We supply machine builders who put together laser welding cells, and they keep asking us for the arm as one unit. We need a floor-standing six-axis robot arm on its own pedestal, with a 2 kW wobble welding head fitted. Reach is 1468 mm from the waist axis to the wrist centre, payload 10 kg, repeatability ±0.08 mm. Travel: waist ±170°, shoulder 90° forward and 80° back, elbow 85° down and 90° up, forearm roll ±180°, wrist 130° down and 105° up, last axis ±350°. Speeds in the same order: 190, 140, 140, 220, 150 and 320°/s.

The shoulder axis should sit 600 to 750 mm above the floor to suit normal welding tables. The pedestal gets a 400 x 400 mm patch of concrete. Everything together should stay under 240 kg. The tool face must be ISO 9409-1-40-4-M6. We buy the head: it takes four M6 on 26 x 28 mm and two 4 mm pins 28 mm apart. Its fibre, hoses and leads come in a 33.5 mm conduit, and the fibre shouldn't bend tighter than 200 mm. Supply is 220 V, 50 Hz, 30 A; the controller, laser and chiller stand in separate cabinets. Expect spatter, dust and fume, and people who run an axis into its end now and then.

We plan on 300 a year. Build cost should come in around €8,500 without the head and cabinets. We have a general machine shop with turning, milling, grinding and gear cutting, plus sheet metal, welding and a paint line. Around us are foundries for iron and light alloys, forges, moulders, extruders, printing bureaus and the usual drive and bearing suppliers.

# The design

**Reach, weight and what each axis must hold**

1. **Link lengths.** The shoulder stands 170 mm forward of the waist axis, the lower arm is 638, and the forearm runs 645 on a 140 offset: 170 + 638 + √(140² + 645²) = 1468. The shoulder is 420 above the foot. A 250 pedestal brings it to 670 above the floor.

2. **Drives.** I estimate 19 kg for the lower arm, 16 for the elbow, 9 for the forearm and 2 for the wrist. Stretched level with 10 kg on the flange, the shoulder holds 9.81 × (19×0.28 + 16×0.70 + 9×1.08 + 2×1.30 + 10×1.50) = 430 N m. The elbow holds about 146 N m by the same sum. All figures take the payload's centre at most 200 mm from the bend axis, however J6 is turned, and 100 mm off the last axis.

| Axis | Servo, ratio | Needs, N m | Rated / peak, N m | Servo rpm at full speed |
|---|---|---|---|---|
| J1 waist | 1.8 kW, 81.35 | inertia only | 370 / 1100 | 2576 |
| J2 shoulder | 1.8 kW, 121 | 430 | 550 / 1500 | 2823 |
| J3 elbow | 750 W, 121 | 146 | 230 / 610 | 2823 |
| J4 roll | 400 W, 80 | 20 | 34 / 74 | 2933 |
| J5 bend | 100 W, 100 | 20 | 22 / 51 | 2500 |
| J6 twist | 50 W, 100 | 10 | 11 / 23 | 5333 |

About 65 kg m² turns on J1 at full stretch, so rated torque reaches 190°/s in 3.3 × 65 / 370 = 0.58 s. J1 to J3 use bought cycloidal reducers, whose angular contact pairs also carry the links. J4 to J6 use lighter strain wave units.

**Carrying the arm without trapping the cables**

3. **Arm on one side.** The lower arm bolts to one side of the shoulder and the servo lies on the axis at the other. A forked arm would have to pass outside that servo, which reaches 186 mm from the centre plane. The forearm runs in the centre plane, only 25 mm from the middle of the J2 bearing pair, so the one-sided arm tilts its bearings little.

4. **Hollow waist.** A servo on the J1 axis would save a gear pair but push the loom outside, where 340° round a Ø270 drum takes up 800 mm of slack. Instead the servo stands 84 mm behind the axis and drives a hollow reducer through 32 and 80 teeth of module 1.5. A tube of 44 bore takes the loom.

5. **Gears to the cost aim.** They are hobbed from tempered 42CrMo4 and not hardened or tooth-ground. Their 0.08 mm backlash at R 60, divided by 32.54, is 0.06 mm at full reach, or ±0.03. Play that opens the centres by 0.09 mm adds 0.07 of backlash, making ±0.055.

6. **Process bundle outside.** Bundle and loom side by side need 33.5 + 20.5 = 54 mm, more than the tube's 44. The bundle follows the arm's back, is clamped on a bent stay, then swings in a free arch to the head, hung by a shock cord from a mast and hoop.

7. **Slim forearm.** A J5 servo in line with its reducer would stand out to 156 mm from the centre. Laid across the forearm and belted 16:20, it keeps the cover within 80. The J6 servo fits inside the wrist and drives directly. The J6 leads cross the bend wound round a spool, so their plugs don't move.

**Running into the ends**

8. **J1 stop.** Travel of ±171° leaves little room. A fixed Ø18 post with 5 mm of padding each side would stop the 14 mm dog at 180 − asin(21/103) = 168°. So the dog tips a loose steel rocker into polyurethane pads.

9. **J2 stop.** Peak torque plus gravity at R 127 presses (1500 + 430) / 0.127 = 15 kN on the buffer. Its pin, Ø20 at the root with a 14.5 mm lever, sees 220 N m / 781 mm³ = 282 MPa, which tempered 42CrMo4 carries. The lug on the turret sees about 225 MPa by estimate, so the turret is ductile iron with a 320 MPa yield; grey iron has no such margin and breaks without yielding.

10. **J5 stops.** Past the controller's limits, only the head against the forearm would stop J5. So two polyurethane sleeves lie on pins across the fork and meet the wrist 1° past its limits, 42 mm from the axis. Peak torque plus gravity presses (51 + 20) / 0.042 = 1.7 kN on one. By estimate 0.6 kg m² turns there, so a blow at 150°/s adds 0.6 × 2.62² / 2 = 2.1 J. Taken up in 3 mm of the 7 mm wall, the two peak at 2 × (1.7 + 2.1 / 3) = 4.8 kN. The Ø12 pin, 70 mm between the cheeks, then sees 84 N m / 170 mm³ = 494 MPa, which tempered 42CrMo4 carries.

**Making 300 a year**

11. **Cast links.** Cutting the lower arm from solid starts at 786 × 240 × 112 mm, or 57 kg, for a piece of about 11 kg. Die casting tools are too dear at this volume. Sand casting asks for 1.5° of draft, 3 mm of stock on machined faces and loose cores. The arm's closed middle, 83 × 96 with 11 walls, sees about 20 MPa at J2's peak.

- *Sand cast and milled:* base in grey iron, the cheapest to pour; turret in ductile iron; lower arm, elbow, forearm and wrist in A356-T6; their cast covers in A356. Both J5 seats are bored in one set-up.
- *Sawn, laser cut and welded:* S235 pedestal; its top is faced, tapped and reamed after welding.
- *Laser cut, some bent:* plates, stay, loom post, mast, wrist cap, gaskets, and steel rings that spread the output bolts' load over the aluminium.
- *Turned:* cable tube, roll shaft, trunnion, tool flange, pulleys, nozzle, buffer pins. The J5 and J6 outputs each have a diamond pin as well, as their small screw circles leave friction little margin at peak torque.
- *Milled from bar:* the foot of the head's bracket and the stop dog.
- *Printed:* the wire spool. *Bent wire:* the hoop. *Sawn tube:* the loom duct.
- *Bought:* servos with brakes and absolute encoders, reducers, bearings, seals, belts, clamps, connectors, head.

**Order of building**

- Weld and finish the pedestal.
- Bolt reducer, centre gear and stop dog under the turret. Set the stop rocker and its pads in the base, lower the turret on it, bolt the carrier from below and push in the cable tube.
- Set this on the pedestal's pins; fit the J1 servo, loom duct and post.
- Fit the J2 drive and the arm, then the elbow with its J3 drive.
- Slide in the roll shaft, press its seal home, and screw the forearm on through the hollow shaft. Fit the J4 reducer, servo and belt.
- Fit J5's lower buffer and lay the wrist in the fork; fit the J5 reducer, trunnion and belt, then the J6 drive and flange.
- Lay the looms, screw on the spool, fit the wrist cap and then J5's upper buffer, close the covers. Later the cap's screws come out with the wrist straight, and the cap then comes off with the wrist bent fully down.
- Fit mast, bracket and head; lay the bundle; set zeros with gauge keys and pins.

For service, the battery hatch comes out with its board, and either cell feeds the encoders while the other is changed. Plug pairs behind the elbow part the wrist loom.

**Against the brief**

The model doesn't yet have the changes called for below: it still has J1's weak dog and rocker, J2's weak lug and pin, J3's weak lug and the short strokes, and lacks the stops for J4 and J6 and any longer bundle loops.

- Reach: met, 1468 mm.
- Payload: met for holding, on rated torque, with its centre inside the limits in 2. The head, about 4 kg, needs roughly 8 N m at J5.
- Speeds: J1 to J5 met by ratio, with servos ordered for 3000 rpm. J6 needs 5333 rpm, to be tested; I expect it only in short moves.
- Travel: met axis by axis without the bundle; whether each axis still reaches its ends with the fibre at R 200 or more must be checked. In about 7% of combined poses, by estimate, the fibre plug and forearm can meet; the controller bars these.
- Running into the ends: J1 to J3 and J5 meet polyurethane 1° past their limits; blows at full speed are to be tested. **Missed** at J1's dog: a blow at full stretch brings 65 × 3.32² / 2 = 358 J, and the rocker gives only some 16 mm, so over 2 × 358 / 0.016 = 45 kN meets the dog's tooth; 45 kN × 15 mm / 604 mm³ = 1100 MPa is past its yield. J1 needs a stronger dog and rocker and more stroke. **Missed** at J3's lug: with the drive still pushing, it sees at least 2 × ((610 + 146) / 91 + 30 / 10) = 23 kN, and 23 kN × 19.5 mm / 2496 mm³ = 180 MPa, past the 165 of sand-cast A356-T6, so that lug must grow. **Missed** at J2's lug: by the masses in 2, a blow brings 46 × 2.44² / 2 = 137 J, or over 2 × 137 / 0.010 = 27 kN in the buffer's 10 mm wall; the lug yields at 15 × 320 / 225 = 21 kN. If the drive still pushes with the 15 kN in 9, even a soft buffer peaks above 2 × 15 = 30 kN. So J2 needs a stronger lug and pin as well as more stroke, to be worked out before release with the room at the arm's heel. **Missed** for J4 and J6, which have only the controller's limits. They need stops with loose dogs; their size and room have to be worked out before release.
- Repeatability: to be tested; the reducers add to the gears' ±0.03 to 0.055 mm.
- Shoulder height: met, 670 mm within 600 to 750.
- Floor patch: met, 360 mm square on 400. The connectors overhang the pedestal's rear by 138 mm, above its top.
- Mass: met by estimate, 161 + 40 + 4 = 205 kg of 240.
- Supply: to be tested. Rated outputs total 4.9 kW, or 22 A at 220 V, before losses and power factor.
- Tool face and head pattern: met; the flange has four M6 on Ø40, a Ø25 recess and a 6 mm pin hole, the bracket holes for four M6 on 26 × 28 mm and two 4 mm pins 28 mm apart.
- Fibre radius: **missed**. It holds between arm tie and stay, about R 213, but I estimate R 52 below the tie and R 36 in the arch at the far corners of travel. Such bends can break the fibre even with the beam off, so the controller bars every pose below R 200, in hand mode too, and the laser shuts off by itself if the fibre breaks. Those poses have to be mapped before release. If an axis then can't reach its ends, the bundle needs longer loops.
- Spatter and dust: gaskets, seals, closed jackets and a fabric wrap serve this; to be tested.
- Cost: not costed; quotes have to be added up against the €8,500. Sand castings, unground gears and bent strip serve it.

Other weak spots: the loom twists about 170° / 0.245 m = 690°/m in the waist, so its cores lie loose and greased; robot cable is commonly rated to 360°/m at most, so its maker must confirm the life or the twisting length must grow. The conduit loops at J2 and J3 flex tightly at the ends of travel; their radii have to be worked out against the cables' limits before release. J1's reducer sees some 1.9 kN m of tilt at J2's peak, to be confirmed with its supplier. The first turret casting needs ultrasound at the foot of its cowl.

design.py (build123d, millimetres) builds the pieces and their assembly, and ends with product, the parts list, where each made piece names the folder of its shop programs. Its other words: bodies: what moves as one, the first standing still; joins: how the copies of a body hold; joints: a tree, each at 0 in the pose drawn; stops: copies that meet at the end of a range; couples: gears, screws, belts and cables; cables: drawn only; order: each copy with the way it comes from, and how far; show: about six seconds of the product at work; stands: false if it is held, hung or bolted down; mounted: what a wall, door or bench holds; yearly: how many are made in a year; spec: the ratings, loads, sizes and flows of such a product; drives: what moves each axis; tools: tool points with their payload; harnesses: wires and cables with their ends, holds and runs, cut to length. Part 1 of 5:

FILE: design.py
"""Six-axis laser welding robot, 1468 mm reach, 10 kg, on its pedestal, with a wobble welding head."""

import functools
import math
from bisect import bisect
from collections import defaultdict
from itertools import accumulate
from types import SimpleNamespace as Sizes

from build123d import *


# ---------------------------------------------------------------- axes
# Every link is drawn upright, facing -y, with its own joint at the origin.
PEDESTAL_H = 250
SHOULDER_OUT, SHOULDER_UP = 170, 420
ARM_L = 638
ELBOW_UP = 140
FOREARM_L = 645
FLANGE_L = 100
POSE = {"J1": -6.5, "J2": 20, "J3": -20, "J4": 0, "J5": -60, "J6": 0}
LIMITS = {"J1": (-170, 170), "J2": (-90, 80), "J3": (-85, 90), "J4": (-180, 180), "J5": (-130, 105), "J6": (-350, 350)}
OVERRUN = 1  # from a limit of J1 to J3 or J5 to its buffer
SHOULDER, ARM_TOP, ROLL, BEND = (-SHOULDER_OUT, SHOULDER_UP), (0, ARM_L), (0, ELBOW_UP), (-FOREARM_L, 0)

# ---------------------------------------------------------------- shop sizes
STOCK = 3  # on cast faces that are machined
DRAFT = 1.5
PRINT = 35  # how far a core stands out of its casting
LEAD = 0.5  # lead-in of seats and spigots
PLAY = 0.04  # of a spigot in its seat
MESH_PLAY = 0.01  # of the three ground spigots that set the centres of the J1 gears
FLOAT = 0.5  # behind the outer ring of a bearing that only steadies
GASKET_T, GASKET_GAP = 1, 0.8  # as cut and as squeezed
PITCH = {3: 0.5, 4: 0.7, 5: 0.8, 6: 1, 8: 1.25, 10: 1.5, 12: 1.75, 16: 2}
CLEAR = {3: 3.4, 4: 4.5, 5: 5.5, 6: 6.6, 8: 9, 10: 11, 12: 13.5, 16: 18}
HEAD_D = {3: 5.5, 4: 7, 5: 8.5, 6: 10, 8: 13, 10: 16, 12: 18}  # ISO 4762
SUNK_HEAD = 2.24  # ISO 10642, in diameters
# Socket cap screws are class 12.9. All screws but the earth joints' and the thumb screw go in with medium threadlocker.
KEY_AF = {3: 2.5, 4: 3, 5: 4, 6: 5, 8: 6, 10: 8, 12: 10}

# ---------------------------------------------------------------- servos and reducers
# lengths: stator, brake, encoder
SERVO_110 = Sizes(w=110, pilot=95, pilot_h=5, pcd=130, m=8, flange=12, shaft=19, shaft_l=50, lengths=(92, 26, 24), ribs=4, keyed=True, sealed=True)
SERVO_80 = Sizes(w=80, pilot=70, pilot_h=3, pcd=90, m=6, flange=9, shaft=19, shaft_l=35, lengths=(76, 27, 20), ribs=0, keyed=True, sealed=True)
SERVO_60 = Sizes(w=60, pilot=50, pilot_h=3, pcd=70, m=5, flange=8, shaft=14, shaft_l=30, lengths=(70, 26, 22), ribs=0, keyed=False, sealed=False)
SERVO_40 = Sizes(w=40, pilot=30, pilot_h=2.5, pcd=46, m=3, flange=5, shaft=8, shaft_l=25, lengths=(53, 24, 18), ribs=0, keyed=False, sealed=False)  # 100 W
SERVO_40S = Sizes(**{**vars(SERVO_40), "shaft_l": 20, "lengths": (40, 24, 18), "sealed": True})  # the short stack, 50 W
KEY_W, KEY_L, KEY_SUNK, KEYWAY_TO = 6, 22, 3.5, 12.3  # DIN 6885 on a 19 shaft
SHAFT_FLAT, FLATS, END_THREAD, GEAR_WEB = 0.5, ("+X", "+Y"), 16, 12
# Cycloidal reducers, measured from the output face toward the motor.
RV_50C = Sizes(carrier=150, body=182, rim=222, nose=8, flange=(30, 52), length=64, bore=84, rim_pcd=203, rim_n=10, rim_m=10, out_pcd=120, out_n=8, out_m=12, dowel_r=60)
RV_60N = Sizes(carrier=130, body=150, rim=183, nose=8, flange=(18, 38), length=66, bore=34, rim_pcd=168, rim_n=12, rim_m=8, out_pcd=100, out_n=12, out_m=10, dowel_r=36)
RV_25N = Sizes(carrier=94, body=110, rim=133, nose=6, flange=(13, 27), length=58, bore=34, rim_pcd=122, rim_n=12, rim_m=5, out_pcd=66, out_n=8, out_m=8, dowel_r=33)
CARRIER_DOWEL, BOLT_RING_T = (8, 20), 5
DIAMOND_GRIP, DIAMOND_PLAY = 0.02, 0.03  # a diamond pin's shank over size, and its head under size
# Strain wave reducers.
SW_J4 = Sizes(small=70, big=90, small_l=20, big_l=22, boss=62, hollow=21, shaft=25, small_pcd=58, big_pcd=81)
SW_J5 = Sizes(rim=73, body=58, output=45, cup=51, pilot=10, flange=(10, 24), length=30, rim_pcd=65, out_pcd=20, out_n=8, out_m=4, dowel=(4, 10), dowel_r=17)
SW_J6 = Sizes(rim=62, o_ring=(46, 1), output=40, cup=43, length=22, nose=26, screw_seat=17, rim_pcd=54, out_pcd=18, out_n=8, dowel=(3, 10), dowel_r=15)
OUTPUT_PIN_SUNK, OUTPUT_PIN_HOLE = 5, 5.5  # a diamond pin keys the outputs of J5 and J6, whose screw circles are small

# ---------------------------------------------------------------- pedestal and base
PLATE_W, PLATE_T, ANCHOR_PITCH, ANCHOR_H = 360, 16, 294, 45
TOP_STOCK = 2  # faced off after welding
COLUMN_W, COLUMN_WALL, COLUMN_R, COLUMN_H = 160, 8, 12, PEDESTAL_H - 2 * PLATE_T
FOOT_W, FOOT_T, FOOT_PITCH, FOOT_SEAT = 280, 18, 230, 14
FOOT_BOLTS = [(x * FOOT_PITCH / 2, y * FOOT_PITCH / 2) for x in (-1, 1) for y in (-1, 1)]
FOOT_DOWEL, FOOT_DOWELS = (12, 10), [(-125, 84), (125, 84)]
DRUM_R, DRUM_H, DRUM_BORE_R = 135, 149, 117
DECK_UNDER, DECK_SEAT, DECK_TOP = 80, 100, 103
DECK_D, WELL_R, WELL_UNDER, WELL_FLOOR = 180, 120, 65, 91
ZERO_FLAT, NOTCH_W, NOTCH_DEEP = (44, 6), 6, 3
NECK_W, BOX_W, BOX_FRONT, BOX_REAR, BOX_H, BASE_WALL = 170, 280, 146, 284, 116, 15
SHEET_T = 3
REAR_PLATE, REAR_PLATE_Z, REAR_PLATE_T, EARTH_AT = (262, 110), 57, 5, (14, 78)
BASE_BOND_AT, BASE_BOND_Y = (-88, 57), BOX_FRONT + 22  # in the connector box, behind the battery hatch
TOOTHED_T, TERMINAL_T = 0.6, 0.8  # an earth joint's washer and ring terminal
REAR_SCREWS = [(x, z) for x in (-122, 122) for z in (20, 94)] + [(0, 10), (0, 104)]
SOCKET_X, SOCKET_CUT, SOCKET_PITCH = (-84, -30), (36, 70), (32, 83)  # size 10B bulkhead housings
BOARD, BOARD_T, BOARD_AT, BOARD_PITCH, STANDOFF_H = (70, 68), 1.6, (70, 57), (62, 60), 8
HATCH, HATCH_CUT, HATCH_PITCH = (92, 90), (74, 72), (82, 80)
CELL_ROWS, CELL_PEGS = (17, -1), [(-23.25, 6), (23.25, -6)]  # two AA holders
TUBE_D, TUBE_BORE, TUBE_FLANGE, TUBE_FLANGE_T, TUBE_PCD, TUBE_TOP = 50, 44, 76, 5, 64, 214
TUBE_SEAL, TUBE_WAY, SOLE_SINK = (62, 8), 52, 7
TUBE_GROOVE_D, TUBE_GROOVE_Z, TUBE_CORD = 47.8, (109, 111), 1.5
STOP_PIN_D, STOP_PIN_SUNK, BUFFER_BORE, BUFFER_D, BUFFER_H = 20, 36, 22, 42, 24  # of J2 and J3
J1_STOP_R, ROCKER_D, ROCKER_TIP, ROCKER_Z, ROCKER_SOCKET = 103, 20, 18, (20, 108.5), (13.5, 8)
PAD_POCKET, PAD_H, ROCKER_SLOT = (76, 22), 20, 42
DOG_L, DOG_Y, DOG_H, DOG_FOOT, DOG_TOOTH, DOG_SEAT = 84, (85, 110), 35, 20, 14, 8

# ---------------------------------------------------------------- turret
SKIRT_R, SKIRT_Z = 135, 152
CHAMBER_D, CHAMBER_TOP, TUB_FLOOR, TUB_R, TUB_FRONT, TURRET_WALL = 172, 196, 210, 108, -28, 14
# The gears are hobbed from tempered bar, so no quench warps their teeth. Each is thinned by BACKLASH, and the centres may close by 0.11: spigots take 0.07, the turret 0.02.
GEAR_MODULE, PINION_TEETH, GEAR_TEETH, BACKLASH = 1.5, 32, 80, 0.04
GEAR_Z, GEAR_W, SLEEVE_D, SLEEVE_BORE, GEAR_PCD = 178, 14, 82, 54, 68
J1_MOTOR, J1_MOTOR_Z = (0, GEAR_MODULE * (PINION_TEETH + GEAR_TEETH) / 2), 230
PINION_FLOOR = 173
J1_PLUGS = [(-74, -8), (76, -8)]
TUB_DRAINS = [(y, TUB_FLOOR + 3) for y in (-15, 15)]
J2_HOUSING_R, J2_FACE, J2_OUTPUT, J2_FLOOR, J2_MOTOR_X, MOTOR_PAD = 102, -58, -64, 12, 44, 126
J2_PLUG_R, J2_PLUG_X = 70, 26
J2_STOP_R, J2_STOP_ANGLE, J2_STOP_X = 127, -10, -64  # the buffer on the arm's heel
J2_LUG_R, J2_LUG_T, J2_LUG_X = 130, 18, (-57, -42)
J2_LUG_TOE, J2_LUG_RIB = 16, 62  # its root, before and behind the face that the buffer meets
J2_TRACK_X = J2_STOP_X + BUFFER_H + 4  # the floor of the buffer's way
LIFT_M, LIFT_POINTS = 10, [((-13, SHOULDER[0]), 521), ((0, 176), 273)]  # place and seat of the eyebolts, which come out once the arm stands
SIDE_X, SIDE_Y, SIDE_Z = -180, (-50, 160), (178, 270)
SIDE_R, SIDE_ROOT, SIDE_ROOT_R, SIDE_BLEND, SIDE_BRIDGE = 22, (234, 112), 32, 18, 34
SIDE_GLAND, SIDE_SLOT, SIDE_SLOT_AT = (114, 226), (66, 32), (54, 232)
SIDE_TIE_AT, TIE_BRIDGE, TIE_SLOT, CONDUIT_D = (-6, 232), 20, (8, 5), 25.5
# From the round skirt up into the cowl: z, front and rear y, left and right x, left and right fullness
TURRET_ROWS = [*((z, -SKIRT_R, SKIRT_R, -SKIRT_R, SKIRT_R, 2, 2) for z in (SKIRT_Z - 2 * STOCK, 172)), (196, -143, 134, -134, 134, 2, 2.05), (222, -163, 124, -127, 131, 2, 2.2),
               (240, -179, 92, -100, 128, 2.2, 2.4), (252, -189, 52, -72, 126, 2.8, 2.6), (272, -206, 10, -58, 123, 4, 2.9), (300, -228, -24, -56, 120, 5, 3.2),
               (335, -249, -54, -56, 116, 5, 3.4), (375, -263, -74, -55, 113, 5, 3.4), (410, -267, -80, -54, 110, 5, 3.4)]
COWL_ROOM_ROWS = [(TUB_FLOOR + 2, -136, 20, -104, 104, 1.8, 2.4), (228, -152, 12, -88, 107, 1.9, 2.5), (245, -166, -2, -52, 108, 2.5, 2.7), (278, -193, -27, -22, 108, 3, 3),
                  (330, -230, -66, -21, 102, 3.4, 3.4), (412, -253, -94, -20, 96, 3.4, 3.4)]
COWL_RIM = [(-2, 416), (140, 296)]  # x, z: it falls away from the housing

# ---------------------------------------------------------------- lower arm
ARM_HUB_R, ARM_TOP_R, ARM_WALL = 92, 56, 11
ARM_FACE, ARM_TOP_FACE, J3_OUTPUT = -60, -76, -79
ARM_RECESS, ARM_TOP_RECESS = (128, -88), (86, -96)  # diameter, floor
# z, outer and inner x, half depth
ARM_ROWS = [(-ARM_HUB_R, -110, -61, ARM_HUB_R), (25, -112, -61, 89), (70, -134, -61, 77), (115, -159, -62, 66), (220, -163, -71, 55), (360, -163, -80, 48),
            (500, -165, -82, 47), (572, -164, -82, 49), (606, -138, -79, 53), (632, -114, -77, 56), (ARM_L + ARM_TOP_R, -111, -77, ARM_TOP_R)]
MOUTH_X, MOUTH_W, MOUTH_OPEN = (-151, -115), 56, 505
ARM_TIES, TIE_PITCH = (134, 462), 22
LUG_W, LUG_X, LUG_R = 24, (-91, -53), (71, 97)
HEEL_X, HEEL_R = (-107, -59.5), 22.5
EYE_AT, EYE_X = (-12, 412), -162
SADDLE_AT, SADDLE_Y, SADDLE_TURN = (-139, 180), 55, 14  # on the arm's back, for the process bundle's tie
SADDLE, SADDLE_SEAT, SADDLE_TIE = (18, 30, 9), 3, 12
STAY_AT, STAY_Y, STAY_PITCH, STAY_TURN = (-120, 335), 46, 36, 9  # on the arm's back
STAY_W, STAY_T, STAY_LEGS, STAY_ANGLE, STAY_CLAMP_AT = 44, 4, (60, 150), 45, 140

# ---------------------------------------------------------------- elbow
J3_DRUM_R, J3_FACE, J3_FLOOR, J3_DRUM_END, J3_MOTOR_X, J3_WELL = 68, -52, -18, 35, 0, 112
J3_PLUG_R, J3_STOP_R, J3_STOP_X = 48, 91, -48
J3_STOP_ANGLE = LIMITS["J3"][1] + OVERRUN - 90 + math.degrees(math.asin((BUFFER_D + LUG_W) / 2 / J3_STOP_R))
BUMPER, BUMPER_AT = (30, 35), (-110, -70)  # under the cable box
BARREL_R, BARREL_FRONT, BARREL_REAR, BARREL_BORE, BARREL_PCD = 57, -165, 22, 92, 103
CABLE_BOX_X, CABLE_BOX_FRONT, CABLE_BOX_Z = -153, -92, (82, 187)
ELBOW_COVER, ELBOW_COVER_AT, ELBOW_COVER_PITCH, ELBOW_WINDOW = (88, 98), (-104, 135), (70, 78), (62, 68)
BOX_BOSS_AT, BOX_BOSS_D, BOX_BOSS_Z = (-94, -70), 32, (178, 199)
FITTING_NECK, FITTING_BEND, FITTING_L = 8, 45, 18
BOX_FITTING, BOX_FITTING_Z, BOX_FITTING_TURN = (-127, -19), 83, -12
REAR_WINDOW, REAR_WINDOW_AT, BOND_AT = (46, 34), (-92, 130), (-112, 158)
# z, front and rear y, left and right x, fullness
ELBOW_NECK_ROWS = [(12, -62, 58, -50, 33, 7), (50, -68, 36, -50, 33, 6), (85, -98, 19, -49, 34, 5), (125, -140, 14, -43, 38, 3)]
MAST_PAD_Y, MAST_PAD_Z, MAST_AT, MAST_PITCH = (-122, -46), 200, (0, -81), 30
DRIVE_PLATE_T, DRIVE_PLATE, DRIVE_PLATE_AT, BELT_CASE_H = 12, (290, 82), (15, ELBOW_UP), 66
DOWEL_ANGLE = 60  # of the drive plate's two pins
J4_CENTRES, J4_TEETH = 115, 28  # belt 370-5M
J4_BEARING, J4_BEARING_Y, J4_SEAL = (75, 95, 10), -145, (100, 8)  # 6815
SHAFT_PCD, SHAFT_SPIGOT = 48, 5

# ---------------------------------------------------------------- forearm and wrist
FOREARM_ROOT, FORK_ROOT, FORK_GAP, CHEEK_R = 167, 535, 70, 44
BELT_SIDE, WIRE_SIDE = -48, 46
BELT_COVER_H, WIRE_COVER_H, COVER_R, COVER_REAR, COVER_WALL = 31, 20, 41, 396, 3.5
COVER_SCREWS = [(-s, z) for s in (400, 500, 600) for z in (-34, 34)]
# distance from the elbow, left and right x, half height, fullness
FOREARM_ROWS = [(FOREARM_ROOT - STOCK, -51, 51, 51, 2), (205, -51, 51, 51, 2), (275, -49, 48, 48, 2.6), (345, -51, 49, 46, 5), (400, -54, 52, 46, 7),
                (560, -54, 52, 45, 7), (FOREARM_L + CHEEK_R, -54, 52, CHEEK_R, 7)]
FOREARM_ROOM_ROWS = [(194, -42, 42, 42, 2), (275, -41, 40, 40, 2.5), (345, -39, 37, 38, 4), (420, -38, 36, 38, 5), (FORK_ROOT - 10, -38, 36, 37, 5)]
J5_CENTRES, J5_TEETH = 180, (16, 20)  # belt 450-5M
J5_MOTOR = (J5_CENTRES - FOREARM_L, 0)
MOTOR_PLATE_Y, MOTOR_PLATE_SCREWS = (-512, -372), [(-503, 0), (-379, -13), (-379, 13)]
FOREARM_CLAMP_Y, WIRE_CLIP_AT = -398, (-520, 10)
J5_BEARING = (45, 58, 7)  # 6809
BELT_PITCH, BELT_W, BELT_T, BELT_LINE = 5, 9, 1.6, 0.57  # HTD 5M
GROOVE_R, GROOVE_TIP_R, GROOVE_DEPTH = 1.65, 0.48, 2.2  # for an HTD 5M tooth
PULLEY_W, PULLEY_RIM = 13, 1.5
WRIST_W, WRIST_R, WRIST_FACE, WRIST_SEAT, WRIST_BORE, TRUNNION_PCD = 66, 37, -51, 31, 28, 36
TRUNNION_BORE, TRUNNION_COLLAR, TRUNNION_END = 26, J5_BEARING[0] + 4, WIRE_SIDE + 2
SPOOL_D, SPOOL_DRUM, SPOOL_BORE, SPOOL_FLOOR, SPOOL_END, SPOOL_PCD = 70, 22, 18, TRUNNION_END + 2, TRUNNION_END + 13, 38
SPOOL_GATE, TIE_W, TIE_T = (-100, -25), 3, 1.2  # where the leads leave the drum, and the tie after it
WRIST_SCREW_X, WRIST_RING_T, ZERO_PIN_D, ZERO_PIN_R = -26, 1.5, 4, 34
ZERO_PIN_AT = -45  # J5 is mastered here
BEND_BUFFER, BEND_STOP_R = (12, 26, FORK_GAP - 1), 42  # J5's sleeves across the fork: pin, outside, length; and how far from the axis the wrist meets them
CAP_T, CAP_SKIRT, CAP_TAB, CAP_SCREW_Z = 1.2, 13, 22, -17
CAP_GAP, CAP_SEAL_T, CAP_SEAL_X = 1.4, 2, (23, 32)
MOTOR_RING_T, MOTOR_RING_LIP = 9, 2.5
J6_PLUG, J6_PLUG_SIDES, J6_PLUG_Z = (4, 5), ("+X", "-X"), WRIST_FACE - 5  # fill and vent
TOOL_D, TOOL_PCD, TOOL_RECESS = 50, 40, 25  # ISO 9409-1-40-4-M6

# ---------------------------------------------------------------- head, measured from the wrist centre
HEAD_TILT, WEDGE_T, WEDGE_HEEL, RING_SEAT = 30, 20, 28, 5
BRACKET_W, BRACKET_T, BRACKET_Y, BRACKET_Z = 60, 12, -82, (-174, -64)
UPRIGHT_SCREWS, HEAD_SCREWS = [(x, -84) for x in (-23, 0, 23)], [(x, z) for x in (-13, 13) for z in (-164, -136)]
BEAM, FIBRE = (0, -150), (82, -111)  # the fibre stands beside the forearm, and passes it as the wrist bends up
HEAD_W, HEAD_FRONT, HEAD_Z, COLLIMATOR_W = 44, -194, (-206, -156), 34
NOZZLE_Z = (-243, -277, -312, -342)
FOCUS_W, MIRROR_Z = 44, -181
LENS_D, LENS_T, LENS_Z = 30, 5, (-152, -205, -225)  # collimator, focusing lens (f 150), window
BRACKET_DOWEL, UPRIGHT_DOWELS, HEAD_DOWELS = (4, 16), [(x, -84) for x in (-11.5, 11.5)], [(x, -150) for x in (-14, 14)]
GUIDE, GUIDE_AT, GUIDE_TILT, GUIDE_ARM_T = (20, 16, 36), (30, -284), 14, 5

# ---------------------------------------------------------------- mast
MAST_W, MAST_T, MAST_BEND_R, MAST_ANGLE = 32, 8, 12, 26
MAST_HEEL, MAST_TURN, MAST_LEGS = 29, 0, (76, 276, 94)  # foot, slope, top
CROSSBAR, CROSSBAR_T, CROSSBAR_AT = (66, 24), 5, 80
HOOP_SPAN, HOOP_WIRE, HOOP_LEG, HOOP_TAIL, HOOP_THREAD = 47, 5, 36, 8, 20
BUNDLE_D, WRAP_D, CORD_D = 33.5, 56, 5
FIBRE_TAIL, FIBRE_LEAN = 28, 10  # from its plug to the conduit's end, leaning away from the wrist
SLING_AT = (80, -462, 462)  # the crown of the bundle's arch, on the elbow
MAST_TIE_AT, STRAP_W, STRAP_T = 170, 4.8, 1.3


# ================================================================ sculpted bodies
def section(x, y0, y1, z0, z1, *fullness):
    """The outline across X at x. Fullness, of both halves or of each: 2 an ellipse, 6 nearly square. They lean in from the parting at z = 0."""
    y, half, edges = (y0 + y1) / 2, (y1 - y0) / 2, []
    for high, n in ((z1, fullness[-1]), (z0, fullness[0])):
        lean = math.tan(math.radians(DRAFT)) * abs(high)
        turns = [k * math.pi / 400 for k in range(401)]
        rise = [abs(math.sin(t)) ** (2 / n) if 0 < k < 400 else 0 for k, t in enumerate(turns)]
        fine = [Vector(x, y + (half - lean * r) * math.copysign(abs(math.cos(t)) ** (2 / n), math.cos(t)), high * r) for t, r in zip(turns, rise)]
        run = [0, *accumulate((b - a).length for a, b in zip(fine, fine[1:]))]
        spots = [(bisect(run, s := run[-1] * k / 12) - 1, s) for k in range(1, 12)]
        points = [fine[0], *(fine[i] + (fine[i + 1] - fine[i]) * ((s - run[i]) / (run[i + 1] - run[i])) for i, s in spots), fine[-1]]
        ways = [Vector(0, -lean, way * high).normalized() * (run[-1] / 12) for way in (1, -1)]
        edges.append(Edge.make_spline(points, ways, parameters=list(range(13)), scale=False))
    return Wire(edges)


def barrel_end(row, depth):
    """Rows that close a body with a half round about Y."""
    x, y0, y1, z0, z1, n = row
    return [(x + depth * (1 - math.sqrt(1 - f * f)), y0, y1, z0 * f, z1 * f, n) for f in (0.12, 0.2, 0.3, 0.4, 0.5, 0.6, 0.7, 0.8, 0.87, 0.93, 0.97, 0.99, 1)]


def even(rows):
    """Rows at even steps, on curves that pass through the given ones and never overshoot them."""
    steps = [math.hypot(b[0] - a[0], max(abs(v - u) for u, v in zip(a[1:5], b[1:5]))) for a, b in zip(rows, rows[1:])]
    rates = [[(v - u) / h for u, v in zip(a, b)] for a, b, h in zip(rows, rows[1:], steps)]
    slopes = [rates[0], *([2 * p * q / (p + q) if p * q > 0 else 0 for p, q in zip(a, b)] for a, b in zip(rates, rates[1:])), rates[-1]]
    out, count = [], min(max(round(sum(steps) / 18), 8), 40)
    for i in range(count):
        s, k = i * sum(steps) / (count - 1), 0
        while k < len(steps) - 1 and s > steps[k]:
            s, k = s - steps[k], k + 1
        t, h = s / steps[k], steps[k]
        out.append([(1 + 2 * t) * (1 - t) ** 2 * a + t * (1 - t) ** 2 * h * p + t * t * (3 - 2 * t) * b + t * t * (t - 1) * h * q
                    for a, b, p, q in zip(rows[k], rows[k + 1], slopes[k], slopes[k + 1])])
    return out


def body(rows, at):
    """A smooth solid along the plane's X through rows (x, y0, y1, z0, z1, n); the plane is its parting."""
    return Solid.make_loft([at * section(*row) for row in even(rows)])


def thinner(rows, wall):
    """The rows of the room inside a wall."""
    return [(x, y0 + wall, y1 - wall, z0 + wall, z1 - wall, n) for x, y0, y1, z0, z1, n in rows]


def upright(rows):
    """A body along z that parts at x = 0, from rows (z, y0, y1, x0, x1, n)."""
    return body([(z, -y1, -y0, *rest) for z, y0, y1, *rest in rows], Plane((0, 0, 0), (0, 0, 1), (1, 0, 0)))


# ================================================================ places and patterns
# A face is named by the side that it looks to and its level on that axis. Places on it are (y, z), (x, z) or (x, y).
WAYS = {"+X": (1, 0, 0), "-X": (-1, 0, 0), "+Y": (0, 1, 0), "-Y": (0, -1, 0), "+Z": (0, 0, 1), "-Z": (0, 0, -1)}


def spot(side, level, at=(0, 0)):
    place = list(at)
    place.insert("XYZ".index(side[1]), level)
    return tuple(place)


def face(side, level, at=(0, 0)):
    return Plane(spot(side, level, at), (0, 1, 0) if side[1] == "X" else (1, 0, 0), WAYS[side])


def on(side, level, at=(0, 0), turn=0):
    return face(side, level, at).location * Rot(0, 0, turn)


def polar(r, angle, at=(0, 0)):
    return at[0] + r * math.cos(math.radians(angle)), at[1] + r * math.sin(math.radians(angle))


def ring(d, count, start=0, at=(0, 0)):
    return [polar(d / 2, start + 360 * k / count, at) for k in range(count)]


def corners(w, h, at=(0, 0)):
    return [(at[0] + u * w / 2, at[1] + v * h / 2) for u, v in ((-1, -1), (1, -1), (1, 1), (-1, 1))]


def middle(span):
    return (span[0] + span[1]) / 2


def length(span):
    return abs(span[1] - span[0])


def mirrored(half):
    """An outline that is symmetric about its second axis, from its right half."""
    return half + [(-u, v) for u, v in reversed(half)]


def spun(profile):
    """A solid of revolution about z, from (diameter, z) corners."""
    points = [(d / 2, 0, z) for k, (d, z) in enumerate(profile) if (d, z) != profile[k - 1]]
    return Solid.revolve(Face(Wire.make_polygon(points)), 360, Axis.Z)


def rod(side, span, d, at=(0, 0)):
    """A cylinder along an axis, between two levels."""
    return Solid.make_cylinder(d / 2, length(span), face("+" + side[-1], min(span), at))


def block(x, y, z):
    return Solid.make_box(length(x), length(y), length(z), Plane((min(x), min(y), min(z))))


def outline(plane, points, r=0):
    """A sketch through corner points, rounded by r."""
    area = sum(a[0] * b[1] - a[1] * b[0] for a, b in zip(points, points[1:] + points[:1]))
    with BuildSketch(plane) as sketch:
        Polygon(*(points if area > 0 else points[::-1]), align=None)
        if r:
            fillet(sketch.vertices(), r)
    return sketch.sketch


def panel(plane, w, h, r):
    """A rounded rectangle, or a slot if r is half its height."""
    with BuildSketch(plane) as sketch:
        if 2 * r < min(w, h):
            RectangleRounded(w, h, r)
        else:
            SlotOverall(max(w, h), min(w, h), rotation=0 if w > h else 90)
    return sketch.sketch


def drafted(sketch, height, edge=0, taper=DRAFT):
    """A sketch drawn up with draft, its far edge rounded."""
    way = sketch.face().normal_at()
    with BuildPart() as lump:
        extrude(sketch, height, taper=taper)
        if edge:
            fillet(lump.faces().sort_by(Axis((0, 0, 0), way))[-1].edges(), edge)
    return lump.part


def drawn(axis, at, size, r, reach):
    """A lug that stands out both ways from a parting through the origin, with draft."""
    with BuildPart() as lug:
        for sign, far in zip("-+", reach):
            extrude(panel(face(sign + axis, 0, at), *size, r), abs(far), taper=DRAFT)
    return lug.part


def eaves(side, level, pull, at, reach):
    """Cuts a degree of draft on a face that lies along the pull: its ridge stays on the parting."""
    ridge = Plane(spot(side, level, at), WAYS[pull], Vector(WAYS[pull]).cross(Vector(WAYS[side])))
    fall = reach * math.tan(math.radians(1.05))
    extrude(outline(ridge, [(-reach, -fall), (0, 0), (reach, -fall), (reach, 5), (-reach, 5)]), reach, both=True, mode=Mode.SUBTRACT)


def soft_block(x, y, z, r):
    whole = block(x, y, z)
    return whole.fillet(r, whole.edges())


def soft_rod(side, span, d, r, at=(0, 0)):
    whole = rod(side, span, d, at)
    return whole.fillet(r, whole.edges().filter_by(GeomType.CIRCLE))


# ================================================================ machined features
# Each cuts the piece that is being built, and is noted in CUTS for its program.
CUTS = []


def inward(side, level, depth):
    return level - depth if side[0] == "+" else level + depth


def sink(profile, side, level, places):
    with Locations(*(on(side, level, at, 20) for at in places)):
        add(spun(profile), mode=Mode.SUBTRACT)


def drill_point(d):
    return d / 2 * math.tan(math.radians(20))


def skimmed(name, side, level):
    """Everything beyond the level is faced off."""
    CUTS.append(Sizes(kind="skim", name=name, side=side, level=level))
    with Locations(on(side, level)):
        Box(2000, 2000, 50, align=(Align.CENTER, Align.CENTER, Align.MIN), mode=Mode.SUBTRACT)


def pocket(name, side, floor, size, r, height, at):
    """A rounded rectangle, cleared from its floor outward."""
    CUTS.append(Sizes(kind="pocket", name=name, side=side, level=inward(side, floor, -height), depth=height, size=size, r=r, at=at, fit=False))
    extrude(panel(face(side, floor, at), *size, r), height, mode=Mode.SUBTRACT)


def recess(name, side, floor, d, height, at=(0, 0)):
    """A round, cleared from its floor outward."""
    CUTS.append(Sizes(kind="pocket", name=name, side=side, level=inward(side, floor, -height), depth=height, size=(d, d), r=d / 2, at=at, fit=False))
    sink([(0, 0), (d, 0), (d, height), (0, height)], side, floor, [at])


def seat(name, side, level, d, depth, at=(0, 0), lead=LEAD):
    """An H7 bore with its lead-in."""
    CUTS.append(Sizes(kind="pocket", name=name, side=side, level=level, depth=depth, size=(d, d), r=d / 2, at=at, fit=True, lead=lead))
    sink([(0, -depth), (d, -depth), (d, -lead), (d + 3 * lead, LEAD / 2), (0, LEAD / 2)], side, level, [at])


def spotfaced(name, side, floor, places, d, height):
    CUTS.append(Sizes(kind="spotface", name=name, side=side, level=inward(side, floor, -height), depth=height, places=places, d=d))
    sink([(0, 0), (d, 0), (d, height), (0, height)], side, floor, places)


def drilled(name, side, level, places, d, depth):
    """Through a wall of that depth."""
    CUTS.append(Sizes(kind="drill", name=name, side=side, level=level, depth=depth + 1, places=places, d=d))
    sink([(0, -depth - 1 - drill_point(d)), (d, -depth - 1), (d, 1), (0, 1)], side, level, places)


def tapped_hole(m, depth, pitch):
    core, deep = round(m - pitch, 1), depth + 2.5 * pitch
    return [(0, -deep - drill_point(core)), (core, -deep), (core, -depth), (m, -depth), (m, 0.3), (0, 0.3)]


def tapped(name, side, level, places, m, depth, through=False, pitch=None):
    pitch = pitch or PITCH[m]
    depth += 2.5 * pitch * through
    hole = tapped_hole(m, depth, pitch)
    core, deep = hole[1][0], -hole[1][1]
    CUTS.append(Sizes(kind="tap", name=name, side=side, level=level, depth=depth, deep=deep, places=places, d=m, core=core, pitch=pitch))
    sink(hole, side, level, places)


def reamed_hole(d, depth):
    core, deep = d - 0.2, depth + 1
    return [(0, -deep - drill_point(core)), (core, -deep), (core, -depth), (d, -depth), (d, -0.3), (d + 1.2, 0.3), (0, 0.3)]


def pin_hole(d, depth):
    """A reamed hole without its drill's point."""
    return [(0, -depth), *reamed_hole(d, depth)[3:]]


def reamed(name, side, level, places, d, depth):
    hole = reamed_hole(d, depth)
    CUTS.append(Sizes(kind="ream", name=name, side=side, level=level, depth=depth, deep=-hole[1][1], places=places, d=d, core=hole[1][0]))
    sink(hole, side, level, places)


def zero_notch(side, level, angle, r, at=(0, 0)):
    """A slot from radius r outward. With the joint at zero, a gauge key enters it and its mate across the seam."""
    size = (22, NOTCH_W)
    pocket("zero notch", side, inward(side, level, NOTCH_DEEP), size[::-1] if angle % 180 else size, 2, NOTCH_DEEP + 1, polar(r + size[0] / 2, angle, at))


def turned(outside, inside=()):
    """A piece of revolution about z: its outside and its bore as (diameter, z), both from the low end up."""
    CUTS.append(Sizes(kind="turn", side=None, outside=outside, inside=list(inside)))
    with BuildSketch(Plane.XZ) as half:
        ends = list(inside)[::-1] or [(0, outside[-1][1]), (0, outside[0][1])]
        Polygon(*[(d / 2, z) for d, z in outside + ends], align=None)
    revolve(half.sketch, Axis.Z)


def plate(sketch, t):
    """A blank that is cut from sheet."""
    CUTS.append(Sizes(kind="blank", side=None, face=sketch.face(), t=t))
    extrude(sketch, t)


# ---------------------------------------------------------------- cable clamps: bore, height of its centre, screw, screw pitch
CLAMP_W = 16
BASE_CLAMP = Sizes(bore=20.5, high=28, m=4, pitch=30, tapped=True)
BUNDLE_CLAMP = Sizes(bore=BUNDLE_D, high=22, m=4, pitch=32, tapped=True)
ELBOW_CLAMP = Sizes(bore=10.5, high=48, m=4, pitch=22, tapped=False)
FOREARM_CLAMP = Sizes(bore=10.5, high=63, m=4, pitch=20, tapped=True)
LEAD_CLAMP = Sizes(bore=8.3, high=9, m=4, pitch=20, tapped=False)
BASE_CLAMP_AT = (0, 150)
LOOM_POST_X, POST_Z, LOOM_POST_SCREWS, LOOM_CLAMP_Z = BASE_CLAMP.high, TUB_FLOOR - 2, [(54, -10), (54, 10)], 310
DUCT_D, DUCT_WALL, DUCT_CAP_T = 55, 2, 4
DUCT_Z = (TUB_FLOOR - 3, LOOM_CLAMP_Z - CLAMP_W / 2 - DUCT_CAP_T)
DRUM_CLAMP_AT, DRUM_CLAMP_Y = (21, 0), 66


def pair(clamp, at, across=0):
    """The screws of a clamp."""
    return ring(clamp.pitch, 2, across, at)


def carrier_bolts(unit, at=(0, 0)):
    return ring(unit.out_pcd, unit.out_n, 180 / unit.out_n, at)


def carrier_dowel(unit, at=(0, 0)):
    return polar(unit.dowel_r, 0, at)


def output_screws(unit):
    return ring(unit.out_pcd, unit.out_n)


def rim_bolts(unit, at=(0, 0)):
    return ring(unit.rim_pcd, unit.rim_n, 180 / unit.rim_n, at)


# ================================================================ base
J1_STOP = (0, -J1_STOP_R)
DECK_DRAINS = ring(204, 4, 45)


def box_plan(inset, rear):
    """The connector box from above: a neck between the rear bolts, then the foot's full width."""
    neck, wide = NECK_W / 2 - inset, BOX_W / 2 - inset
    return mirrored([(neck, 40), (neck, BOX_FRONT + inset), (wide, BOX_FRONT + 8 + inset), (wide, rear)])


@functools.cache
def base_skin():
    ground = Plane.XY.offset(-STOCK)
    with BuildPart() as skin:
        with BuildSketch(Plane.YZ) as drum:
            Polygon((0, -STOCK), (DRUM_R + 2, -STOCK), (DRUM_R + 1.5, FOOT_T - 1), (DRUM_R - 1, FOOT_T + 6), (DRUM_R - 4, DRUM_H + STOCK), (0, DRUM_H + STOCK), align=None)
            fillet(drum.vertices().filter_by_position(Axis.Y, FOOT_T, DRUM_H), 20)
        revolve(axis=Axis.Z)
        add(drafted(panel(ground, FOOT_W, FOOT_W, 14), FOOT_T + STOCK, 2))
        add(drafted(outline(ground, box_plan(0, BOX_REAR + 2 * STOCK), 10), BOX_H + STOCK, 8))
        add(drafted(panel(face("+Z", -STOCK, (0, BOX_FRONT)), FOOT_W - 3, 60, 8), FOOT_T + STOCK - 1.5, 2))
    return skin.part


@functools.cache
def base_room():
    """Below the deck the loom's way, above it the reducer's well"""
    wide = BOX_W / 2 - BASE_WALL - 2
    with BuildPart() as room:
        add(soft_rod("Z", (-PRINT, WELL_UNDER), 2 * DRUM_BORE_R, 8))
        add(soft_rod("Z", (0, DECK_UNDER - STOCK), DECK_D - 20, 4))
        add(soft_rod("Z", (WELL_FLOOR, DRUM_H + PRINT), 2 * WELL_R, 4))
        add(soft_rod("Z", (DECK_UNDER, DECK_TOP + STOCK), DECK_D, 2), mode=Mode.SUBTRACT)
        add(soft_block((-22, 22), (-DRUM_R, 18 - J1_STOP_R), (6, ROCKER_Z[0] + ROCKER_SOCKET[1]), 5), mode=Mode.SUBTRACT)
        add(rod("Z", (0, DRUM_H), TUBE_D - 8))
        add(soft_block((BASE_WALL - NECK_W / 2, NECK_W / 2 - BASE_WALL), (60, 200), (BASE_WALL, DECK_UNDER - 8), 8))
        add(soft_block((-wide, wide), (BOX_FRONT + 24, BOX_REAR - 16), (BASE_WALL, BOX_H - BASE_WALL), 8))
        add(soft_block((12 - wide, wide - 12), (240, BOX_REAR + PRINT), (BASE_WALL + 3, BOX_H - BASE_WALL - 5), 8))
    return room.part


def make_base():
    with BuildPart() as base:
        add(base_skin())
        add(base_room(), mode=Mode.SUBTRACT)
        skimmed("sole", "-Z", 0)
        pocket("pry notch", "-Z", 6, (56, 40), 10, 6, (0, -FOOT_W / 2 - 10))
        recess("under the deck", "-Z", DECK_UNDER, RV_50C.carrier, STOCK + 1)
        drilled("carrier bolts", "-Z", DECK_UNDER, carrier_bolts(RV_50C), CLEAR[RV_50C.out_m], DECK_TOP + STOCK - DECK_UNDER)
        seat("cable tube's mouth", "-Z", DECK_UNDER, TUBE_D + 0.2, 2)
        tapped("cable tube", "-Z", DECK_UNDER, ring(TUBE_PCD, 4), 5, 10)
        drilled("foot bolts", "-Z", 0, FOOT_BOLTS, CLEAR[16], FOOT_T)
        reamed("dowels", "-Z", 0, FOOT_DOWELS, 12, 11)
        drilled("drains", "-Z", WELL_UNDER, DECK_DRAINS, CLEAR[6], WELL_FLOOR - WELL_UNDER)
        spotfaced("loom clamp", "-Z", SOLE_SINK, pair(BASE_CLAMP, BASE_CLAMP_AT), 10, SOLE_SINK)
        drilled("loom clamp", "-Z", SOLE_SINK, pair(BASE_CLAMP, BASE_CLAMP_AT), CLEAR[BASE_CLAMP.m], BASE_WALL - SOLE_SINK)
        skimmed("rim", "+Z", DRUM_H)
        recess("deck", "+Z", DECK_TOP, DECK_D + 3, STOCK + 1)
        seat("carrier seat", "+Z", DECK_TOP, RV_50C.carrier, DECK_TOP - DECK_SEAT)
        seat("cable tube", "+Z", DECK_SEAT, TUBE_D, DECK_SEAT - DECK_UNDER + 1)
        spotfaced("foot bolts", "+Z", FOOT_SEAT, FOOT_BOLTS, 36, FOOT_T - FOOT_SEAT + 1)
        reamed("carrier dowel", "+Z", DECK_SEAT, [carrier_dowel(RV_50C)], CARRIER_DOWEL[0], 11)
        pocket("stop pads", "+Z", WELL_FLOOR - PAD_H, PAD_POCKET, 10, PAD_H + 4, J1_STOP)
        pocket("stop rocker's way", "+Z", WELL_UNDER - 5, (ROCKER_SLOT, PAD_POCKET[1] - 0.5), 10, 12, J1_STOP)
        spotfaced("stop rocker's foot", "+Z", ROCKER_Z[0], [J1_STOP], ROCKER_SOCKET[0], ROCKER_SOCKET[1] + 1)
        pocket("zero flat", "+Z", DRUM_H - ZERO_FLAT[1], (ZERO_FLAT[0] + 30, 20), 6, ZERO_FLAT[1] + 1, (0, -DRUM_R - 4))
        zero_notch("+Z", DRUM_H, -90, DRUM_R - 11)
        skimmed("connector face", "+Y", BOX_REAR)
        tapped("connector plate", "+Y", BOX_REAR, REAR_SCREWS, 5, 10)
        spotfaced("earth bond", "+Y", BASE_BOND_Y, [BASE_BOND_AT], 32, STOCK)  # left bare
        tapped("earth bond", "+Y", BASE_BOND_Y, [BASE_BOND_AT], 5, 9)
    return base.part


# ================================================================ turret
SIDE_AT = (middle(SIDE_Y), middle(SIDE_Z))
SIDE_SCREWS = corners(length(SIDE_Y) - 22, length(SIDE_Z) - 32, SIDE_AT)
J2_BUFFER, J2_PLUGS = polar(J2_STOP_R, J2_STOP_ANGLE), ring(2 * J2_PLUG_R, 2, 90, SHOULDER)
J1_RIM_BOLTS = ring(RV_50C.rim_pcd, RV_50C.rim_n, 90 - 180 / RV_50C.rim_n)
DOG_BOLTS, J1_CASE_BOLTS = J1_RIM_BOLTS[:2], J1_RIM_BOLTS[2:]


@functools.cache
def shoulder_housing():
    d = 2 * J2_HOUSING_R + 2
    with BuildPart() as housing:
        stations = [(J2_FACE - STOCK, d - 3, d / 2 - 3), (0, d, d / 2 - 1.5), (8, d - 7, d / 2 - 8), (26, d - 54, 46), (J2_MOTOR_X + STOCK, MOTOR_PAD, 18)]
        loft([panel(face("+X", x, SHOULDER), w, w, r).face() for x, w, r in stations], ruled=True)
    return housing.part


@functools.cache
def above_cowl():
    (x0, z0), (x1, z1) = COWL_RIM
    with BuildPart() as wedge:
        extrude(outline(Plane.XZ, [(x0, z0), (x1, z1), (x1, z0 + 30), (x0, z0 + 30)]), 300, both=True)
    return wedge.part


def stop_outline(end, points):
    """Corners at an end of J2's travel: out from the axis, and back from the face that the buffer meets."""
    way = 1 - 2 * end
    angle = J2_STOP_ANGLE - LIMITS["J2"][end] + way * OVERRUN
    return [polar(BUFFER_D / 2 + back, angle + 90 * way, polar(out, angle, SHOULDER)) for out, back in points]

@functools.cache
def top_lug():
    """On the housing's rim, it stops the arm going forward. A toe under the buffer and a rib behind spread the blow along the rim."""
    with BuildPart() as lug:
        side = stop_outline(0, [(96, -J2_LUG_TOE), (115, 0), (J2_LUG_R, 0), (J2_LUG_R - 3, J2_LUG_T), (48, J2_LUG_RIB)])
        add(drafted(outline(face("-X", J2_LUG_X[1] + 1), [(y, -z) for y, z in side], 4), length(J2_LUG_X) + 1, 2))
    return lug.part


def lug_core():
    """A loose core that forms the lug's inner side."""
    around = stop_outline(0, [(90, -J2_LUG_TOE - 3), (J2_LUG_R + 12, -3), (J2_LUG_R + 6, J2_LUG_T + 6), (36, J2_LUG_RIB + 10)])
    with BuildPart() as core:
        add(drafted(outline(face("-X", 0), [(y, -z) for y, z in around], 6), -J2_LUG_X[1]))
        add(Pos(0, 0, -0.2) * shoulder_housing(), mode=Mode.SUBTRACT)
    return core.part


def buffer_track():
    """A shallow scoop under the housing. The wall at its front end stops the arm going back"""
    r = J2_STOP_R + HEEL_R + 5
    with BuildPart() as track:
        with Locations(on("-X", J2_TRACK_X, SHOULDER)):
            add(spun([(0, 0), (2 * r - 6, 0), (2 * r + 30, 26), (2 * r + 44, 64), (0, 64)]))
        fillet(track.edges().filter_by(GeomType.CIRCLE).sort_by(Axis.X)[1:], 20)
        beyond = stop_outline(1, [(-200, -0.1), (200, -0.1), (200, 200), (-200, 200)])
        add(drafted(outline(face("-X", J2_TRACK_X), [(y, -z) for y, z in beyond]), 70), mode=Mode.SUBTRACT)
    return track.part


def side_box():
    """It surrounds the waist servo's tub, and tapers out to the side plate."""
    stations = [(SIDE_X - STOCK, length(SIDE_Y) + 2, length(SIDE_Z) + 2, SIDE_R), (0, *SIDE_ROOT, SIDE_ROOT_R),
                (MOTOR_PAD / 2 + TURRET_WALL + 4, SIDE_ROOT[0] - 4.5, SIDE_ROOT[1] - 3.5, SIDE_ROOT_R - 2)]
    with BuildPart() as box:
        loft([panel(face("+X", x, SIDE_AT), w, h, r).face() for x, w, h, r in stations])
        fillet(box.faces().sort_by(Axis.X)[-1].edges(), SIDE_R)
    return box.part


@functools.cache
def turret_skin():
    with BuildPart() as skin:
        add(upright(TURRET_ROWS))
        add(side_box())
        fillet(skin.edges(Select.NEW), SIDE_BLEND)
        add([above_cowl(), buffer_track()], mode=Mode.SUBTRACT)
        eaves("-Z", SKIRT_Z - STOCK - 2, "+X", (0, 0), SKIRT_R + 5)
        add([shoulder_housing(), top_lug()])
        (_, y), z = LIFT_POINTS[1]
        add(drawn("X", (y - 4, z - 20), (44, 44), 8, (18, 18)))
    return skin.part


@functools.cache
def turret_room():
    """The tub round the waist servo, open as far as the bridge behind the side plate, and the hollow of the cowl."""
    top, half = SIDE_Z[1] + PRINT + 15, MOTOR_PAD / 2
    with BuildPart() as room:
        add(rod("Z", (TUB_FLOOR, top), 2 * TUB_R))
        add(block((-150, 150), (-150, TUB_FRONT), (0, 400)), mode=Mode.SUBTRACT)
        fillet(room.edges().filter_by(Axis.Z).filter_by_position(Axis.Y, TUB_FRONT - 1, TUB_FRONT + 1), 10)
        across = (TUB_FRONT + 2, SIDE_Y[1] - 20)
        add(soft_block((SIDE_X + SIDE_BRIDGE, -20), across, (TUB_FLOOR, top + 20), 14) & block((SIDE_X, 0), SIDE_Y, (0, top)))
        add(soft_block((-half, half), (TUBE_D / 2 + 5, 170), (150, J1_MOTOR_Z + 20), 6) & block((-99, 99), (0, 200), (0, J1_MOTOR_Z + STOCK)), mode=Mode.SUBTRACT)
        extrude(panel(face("+Z", J1_MOTOR_Z + STOCK, J1_MOTOR), MOTOR_PAD - 2, MOTOR_PAD - 2, 12), top - J1_MOTOR_Z - STOCK)
        add(soft_block((SIDE_X - PRINT, -half - 22), (across[0] + 1, across[1] - 1), (TUB_FLOOR - 4, SIDE_Z[1] - 12), 8))
        add(soft_block((SIDE_X - PRINT, -SKIRT_R), (across[0] - 2, across[1] + 2), (SIDE_Z[0] + 12, SIDE_Z[1] - 11), 10))
        add(upright(COWL_ROOM_ROWS) - shoulder_housing())
        extrude(panel(face("+X", J2_MOTOR_X + STOCK - 0.5, SHOULDER), MOTOR_PAD + 10, MOTOR_PAD + 10, 13), PRINT)
    return room.part


@functools.cache
def turret_chambers():
    """The grease chambers of the waist and the shoulder"""
    with BuildPart() as waist:
        add(soft_rod("Z", (SKIRT_Z - PRINT, CHAMBER_TOP), CHAMBER_D, 6))
    with BuildPart() as shoulder:
        add(soft_rod("X", (J2_FACE - PRINT, J2_OUTPUT + RV_60N.flange[1] - STOCK), RV_60N.rim - 3, 4, SHOULDER))
        add(soft_rod("X", (J2_FACE, J2_FLOOR - STOCK), RV_60N.body - 2 * STOCK, 4, SHOULDER))
    return waist.part, shoulder.part


def motor_seat(name, side, level, servo, at, thread):
    seat(f"{name} pilot", side, level, servo.pilot, servo.pilot_h + 1, at)
    tapped(f"{name} screws", side, level, ring(servo.pcd, 4, 45, at), servo.m, thread)


def make_turret():
    flange_x = J2_OUTPUT + RV_60N.flange[1]
    with BuildPart() as turret:
        add(turret_skin())
        add([turret_room(), *turret_chambers(), lug_core()], mode=Mode.SUBTRACT)
        skimmed("waist face", "-Z", SKIRT_Z)
        seat("waist reducer", "-Z", SKIRT_Z, RV_50C.body, 14)
        seat("tube seal", "-Z", CHAMBER_TOP, *TUBE_SEAL)
        seat("tube way, the waist servo's datum", "-Z", CHAMBER_TOP + TUBE_SEAL[1], TUBE_WAY, TUB_FLOOR + 1 - CHAMBER_TOP - TUBE_SEAL[1], lead=0)
        tapped("waist reducer", "-Z", SKIRT_Z, J1_CASE_BOLTS, RV_50C.rim_m, 21)
        tapped("stop dog", "-Z", SKIRT_Z, DOG_BOLTS, RV_50C.rim_m, 17.3)
        pocket("zero flat", "-Z", SKIRT_Z + ZERO_FLAT[1], (ZERO_FLAT[0] + 30, 20), 6, ZERO_FLAT[1] + 1, (0, -DRUM_R - 8))
        zero_notch("-Z", SKIRT_Z, -90, DRUM_R - 11)
        pocket("waist servo face", "+Z", J1_MOTOR_Z, (SERVO_110.w + 8, SERVO_110.w + 8), 10, STOCK + 1, J1_MOTOR)
        motor_seat("waist servo", "+Z", J1_MOTOR_Z, SERVO_110, J1_MOTOR, 16)
        recess("pinion room", "+Z", PINION_FLOOR, 55, J1_MOTOR_Z - SERVO_110.pilot_h - PINION_FLOOR, J1_MOTOR)
        recess("pinion screw's room", "+Z", PINION_FLOOR - 7, 32, 8, (0, J1_MOTOR[1] - 8))
        pocket("loom post", "+Z", POST_Z, (44, 56), 10, 3, (LOOM_POST_X + 18, 0))
        recess("loom duct", "+Z", DUCT_Z[0], DUCT_D + 0.3, TUB_FLOOR + 1 - DUCT_Z[0])
        tapped("loom post", "+Z", POST_Z, LOOM_POST_SCREWS, 5, 8.2)
        tapped("grease plugs", "-Z", CHAMBER_TOP, J1_PLUGS, 8, TUB_FLOOR - CHAMBER_TOP, through=True, pitch=1)
        drilled("tub drains", "+X", SKIRT_R, TUB_DRAINS, CLEAR[6], SKIRT_R - TUB_R + 2)
        skimmed("side plate face", "-X", SIDE_X)
        tapped("side plate", "-X", SIDE_X, SIDE_SCREWS, 5, 10)
        recess("shoulder face", "-X", J2_FACE, 2 * J2_HOUSING_R + 6, STOCK + 1, SHOULDER)
        recess("shoulder flange", "-X", flange_x, RV_60N.rim + 3, flange_x - J2_FACE + 1, SHOULDER)
        seat("shoulder reducer", "-X", flange_x, RV_60N.body, J2_FLOOR - flange_x, SHOULDER)
        tapped("shoulder reducer", "-X", flange_x, rim_bolts(RV_60N, SHOULDER), RV_60N.rim_m, 18)
        zero_notch("-X", J2_FACE, 0, ARM_HUB_R - 2, SHOULDER)
        for at, level in LIFT_POINTS:
            spotfaced("eyebolt's seat", "+Z", level, [at], 26, STOCK)
            tapped("eyebolt", "+Z", level, [at], LIFT_M, 17.5)
        pocket("shoulder servo face", "+X", J2_MOTOR_X, (MOTOR_PAD + 8, MOTOR_PAD + 8), 12, STOCK + 1, SHOULDER)
        motor_seat("shoulder servo", "+X", J2_MOTOR_X, SERVO_110, SHOULDER, 16)
        recess("input gear way", "+X", J2_FLOOR - 1, 44, J2_MOTOR_X - J2_FLOOR - 4, SHOULDER)
        spotfaced("grease plugs", "+X", J2_PLUG_X, J2_PLUGS, 14, J2_MOTOR_X + 1 - J2_PLUG_X)
        tapped("grease plugs", "+X", J2_PLUG_X, J2_PLUGS, 8, J2_PLUG_X - J2_FLOOR, through=True, pitch=1)
    return turret.part


# ================================================================ lower arm
ARM_SECTIONS = [(z, x0, x1, -half, half, 5) for z, x0, x1, half in ARM_ROWS]
STAY_SCREWS = ring(STAY_PITCH, 2, 90 - STAY_TURN, STAY_AT)


def arm_body(rows):
    return body(rows, Plane((0, 0, 0), (0, 0, 1), (0, 1, 0)))


def arm_heel():
    """Behind the hub, it carries the shoulder's buffer"""
    y, z = J2_BUFFER
    with BuildPart() as heel:
        with BuildSketch(Plane.YZ):
            with BuildLine():
                low, high = polar(HEEL_R, -88.5, J2_BUFFER), polar(HEEL_R, 45, J2_BUFFER)
                Polyline(high, (0, 70), (-50, -45), (0, z - HEEL_R - 3), low)
                ThreePointArc(low, (y + HEEL_R, z), high)
            make_face()
        extrude(amount=120, both=True)
        add(drawn("Y", (middle(HEEL_X), 0), (length(HEEL_X), 240), 6, (55, y + 2 * HEEL_R)), mode=Mode.INTERSECT)
    return heel.part


@functools.cache
def arm_skin():
    first, *between, last = ARM_SECTIONS
    with BuildPart() as skin:
        for level, d, at in ((ARM_FACE, RV_60N.carrier + 26, (0, 0)), (ARM_TOP_FACE, RV_25N.carrier + 10, ARM_TOP)):
            add(rod("X", (level - 20, level + STOCK + 1), d, at))
            eaves("+X", level + STOCK + 0.5, "+Y", at, d / 2 + 2)
        add(arm_body(barrel_end(first, ARM_HUB_R) + between + barrel_end(last, -ARM_TOP_R)[::-1]))
        add(arm_heel())
        add(drawn("Y", (middle(LUG_X), ARM_L - middle(LUG_R)), (length(LUG_X), length(LUG_R)), 4, (LUG_W / 2, LUG_W / 2)))
    return skin.part


@functools.cache
def arm_room():
    """The loom's way: in at the shoulder, out at the elbow."""
    across = (-MOUTH_W / 2, MOUTH_W / 2)
    with BuildPart() as room:
        add(arm_body(thinner([(150, -160, -66, -60, 60, 5), *ARM_SECTIONS[4:6], (445, -164, -82, -47, 47, 5)], ARM_WALL)))
        add(soft_block(MOUTH_X, across, (-20, 175), 6))
        add(soft_block(MOUTH_X, across, (425, ARM_L + 20), 6))
        add(soft_block((MOUTH_X[0] - PRINT - 10, -125), (3 - MOUTH_W / 2, MOUTH_W / 2 - 3), (MOUTH_OPEN, ARM_L), 10))
        add(soft_block((MOUTH_X[0] - PRINT, -125), (3 - MOUTH_W / 2, MOUTH_W / 2 - 3), (0, ARM_TIES[0] - 22), 10))
        for (d, floor), at in ((ARM_RECESS, (0, 0)), (ARM_TOP_RECESS, ARM_TOP)):
            add(soft_rod("X", (MOUTH_X[0] - 12, floor - STOCK), d - 2 * STOCK, 4, at))
    return room.part


def make_lower_arm():
    with BuildPart() as arm:
        add(arm_skin())
        add(arm_room(), mode=Mode.SUBTRACT)
        for name, at, unit, level, output, r, (d, floor), high in (("shoulder", (0, 0), RV_60N, ARM_FACE, J2_OUTPUT, ARM_HUB_R, ARM_RECESS, 46),
                                                                   ("elbow", ARM_TOP, RV_25N, ARM_TOP_FACE, J3_OUTPUT, ARM_TOP_R, ARM_TOP_RECESS, 56)):
            recess(f"{name} face", "+X", level, 2 * r - 2, STOCK + 1, at)
            seat(f"{name} carrier", "+X", level, unit.carrier, level - output, at)
            recess(f"{name} bolt recess", "-X", floor, d, high, at)
            drilled(f"{name} bolts", "-X", floor, carrier_bolts(unit, at), CLEAR[unit.out_m], output - floor)
            reamed(f"{name} dowel", "+X", output, [carrier_dowel(unit, at)], CARRIER_DOWEL[0], 11)
        recess("buffer", "+X", J2_STOP_X, BUFFER_D + 8, STOCK + 1, J2_BUFFER)
        seat("stop pin", "+X", J2_STOP_X, STOP_PIN_D, STOP_PIN_SUNK + 0.5, J2_BUFFER)
        zero_notch("+X", ARM_FACE - 1, 0, ARM_HUB_R - 14)
        pocket("zero notch", "+X", LUG_X[1] - NOTCH_DEEP, (NOTCH_W, length(LUG_R) + 8), 2, NOTCH_DEEP + 1, (0, ARM_L - middle(LUG_R)))
        tapped("earth bond", "-X", ARM_RECESS[1], [(0, 0)], 5, 9)
        drilled("cable ties", "-X", MOUTH_X[0] - 15, [at for z in ARM_TIES for at in ring(TIE_PITCH, 2, 0, (0, z))], 8, 15)
        spotfaced("guide ring", "-X", EYE_X, [EYE_AT], 12, 3)
        tapped("guide ring", "-X", EYE_X, [EYE_AT], 5, 10, through=True)
        pocket("tie saddle's flat", "-X", SADDLE_AT[0] + 17, (30, SADDLE[1] + 24), 8, 45, (SADDLE_Y + 15, SADDLE_AT[1] + SADDLE_TIE / 2))
        tapped("tie saddle", "+Y", SADDLE_Y, [SADDLE_AT], 5, 9)
        pocket("bundle stay's flat", "-X", STAY_AT[0] + STAY_W / 2 + 9, (30, STAY_LEGS[0] + 36), 8, 77, (STAY_Y + 15, STAY_AT[1]))
        tapped("bundle stay", "+Y", STAY_Y, STAY_SCREWS, 5, 10, through=True)
    return arm.part


# ================================================================ elbow housing
J3_BUFFER, J3_PLUGS = polar(J3_STOP_R, J3_STOP_ANGLE), ring(2 * J3_PLUG_R, 2)
DRIVE_PLATE_SCREWS = ring(BARREL_PCD, 6, 30, ROLL)
MAST_SCREWS = ring(MAST_PITCH, 2, MAST_TURN - 90, MAST_AT)
DRIVE_PLATE_DOWELS = ring(BARREL_PCD, 2, DOWEL_ANGLE, ROLL)
LEAD_EXIT = Plane((-76, 12, CABLE_BOX_Z[0] + 9), (1, 0, 0), (0, 1, -1))  # on the box's sloping heel
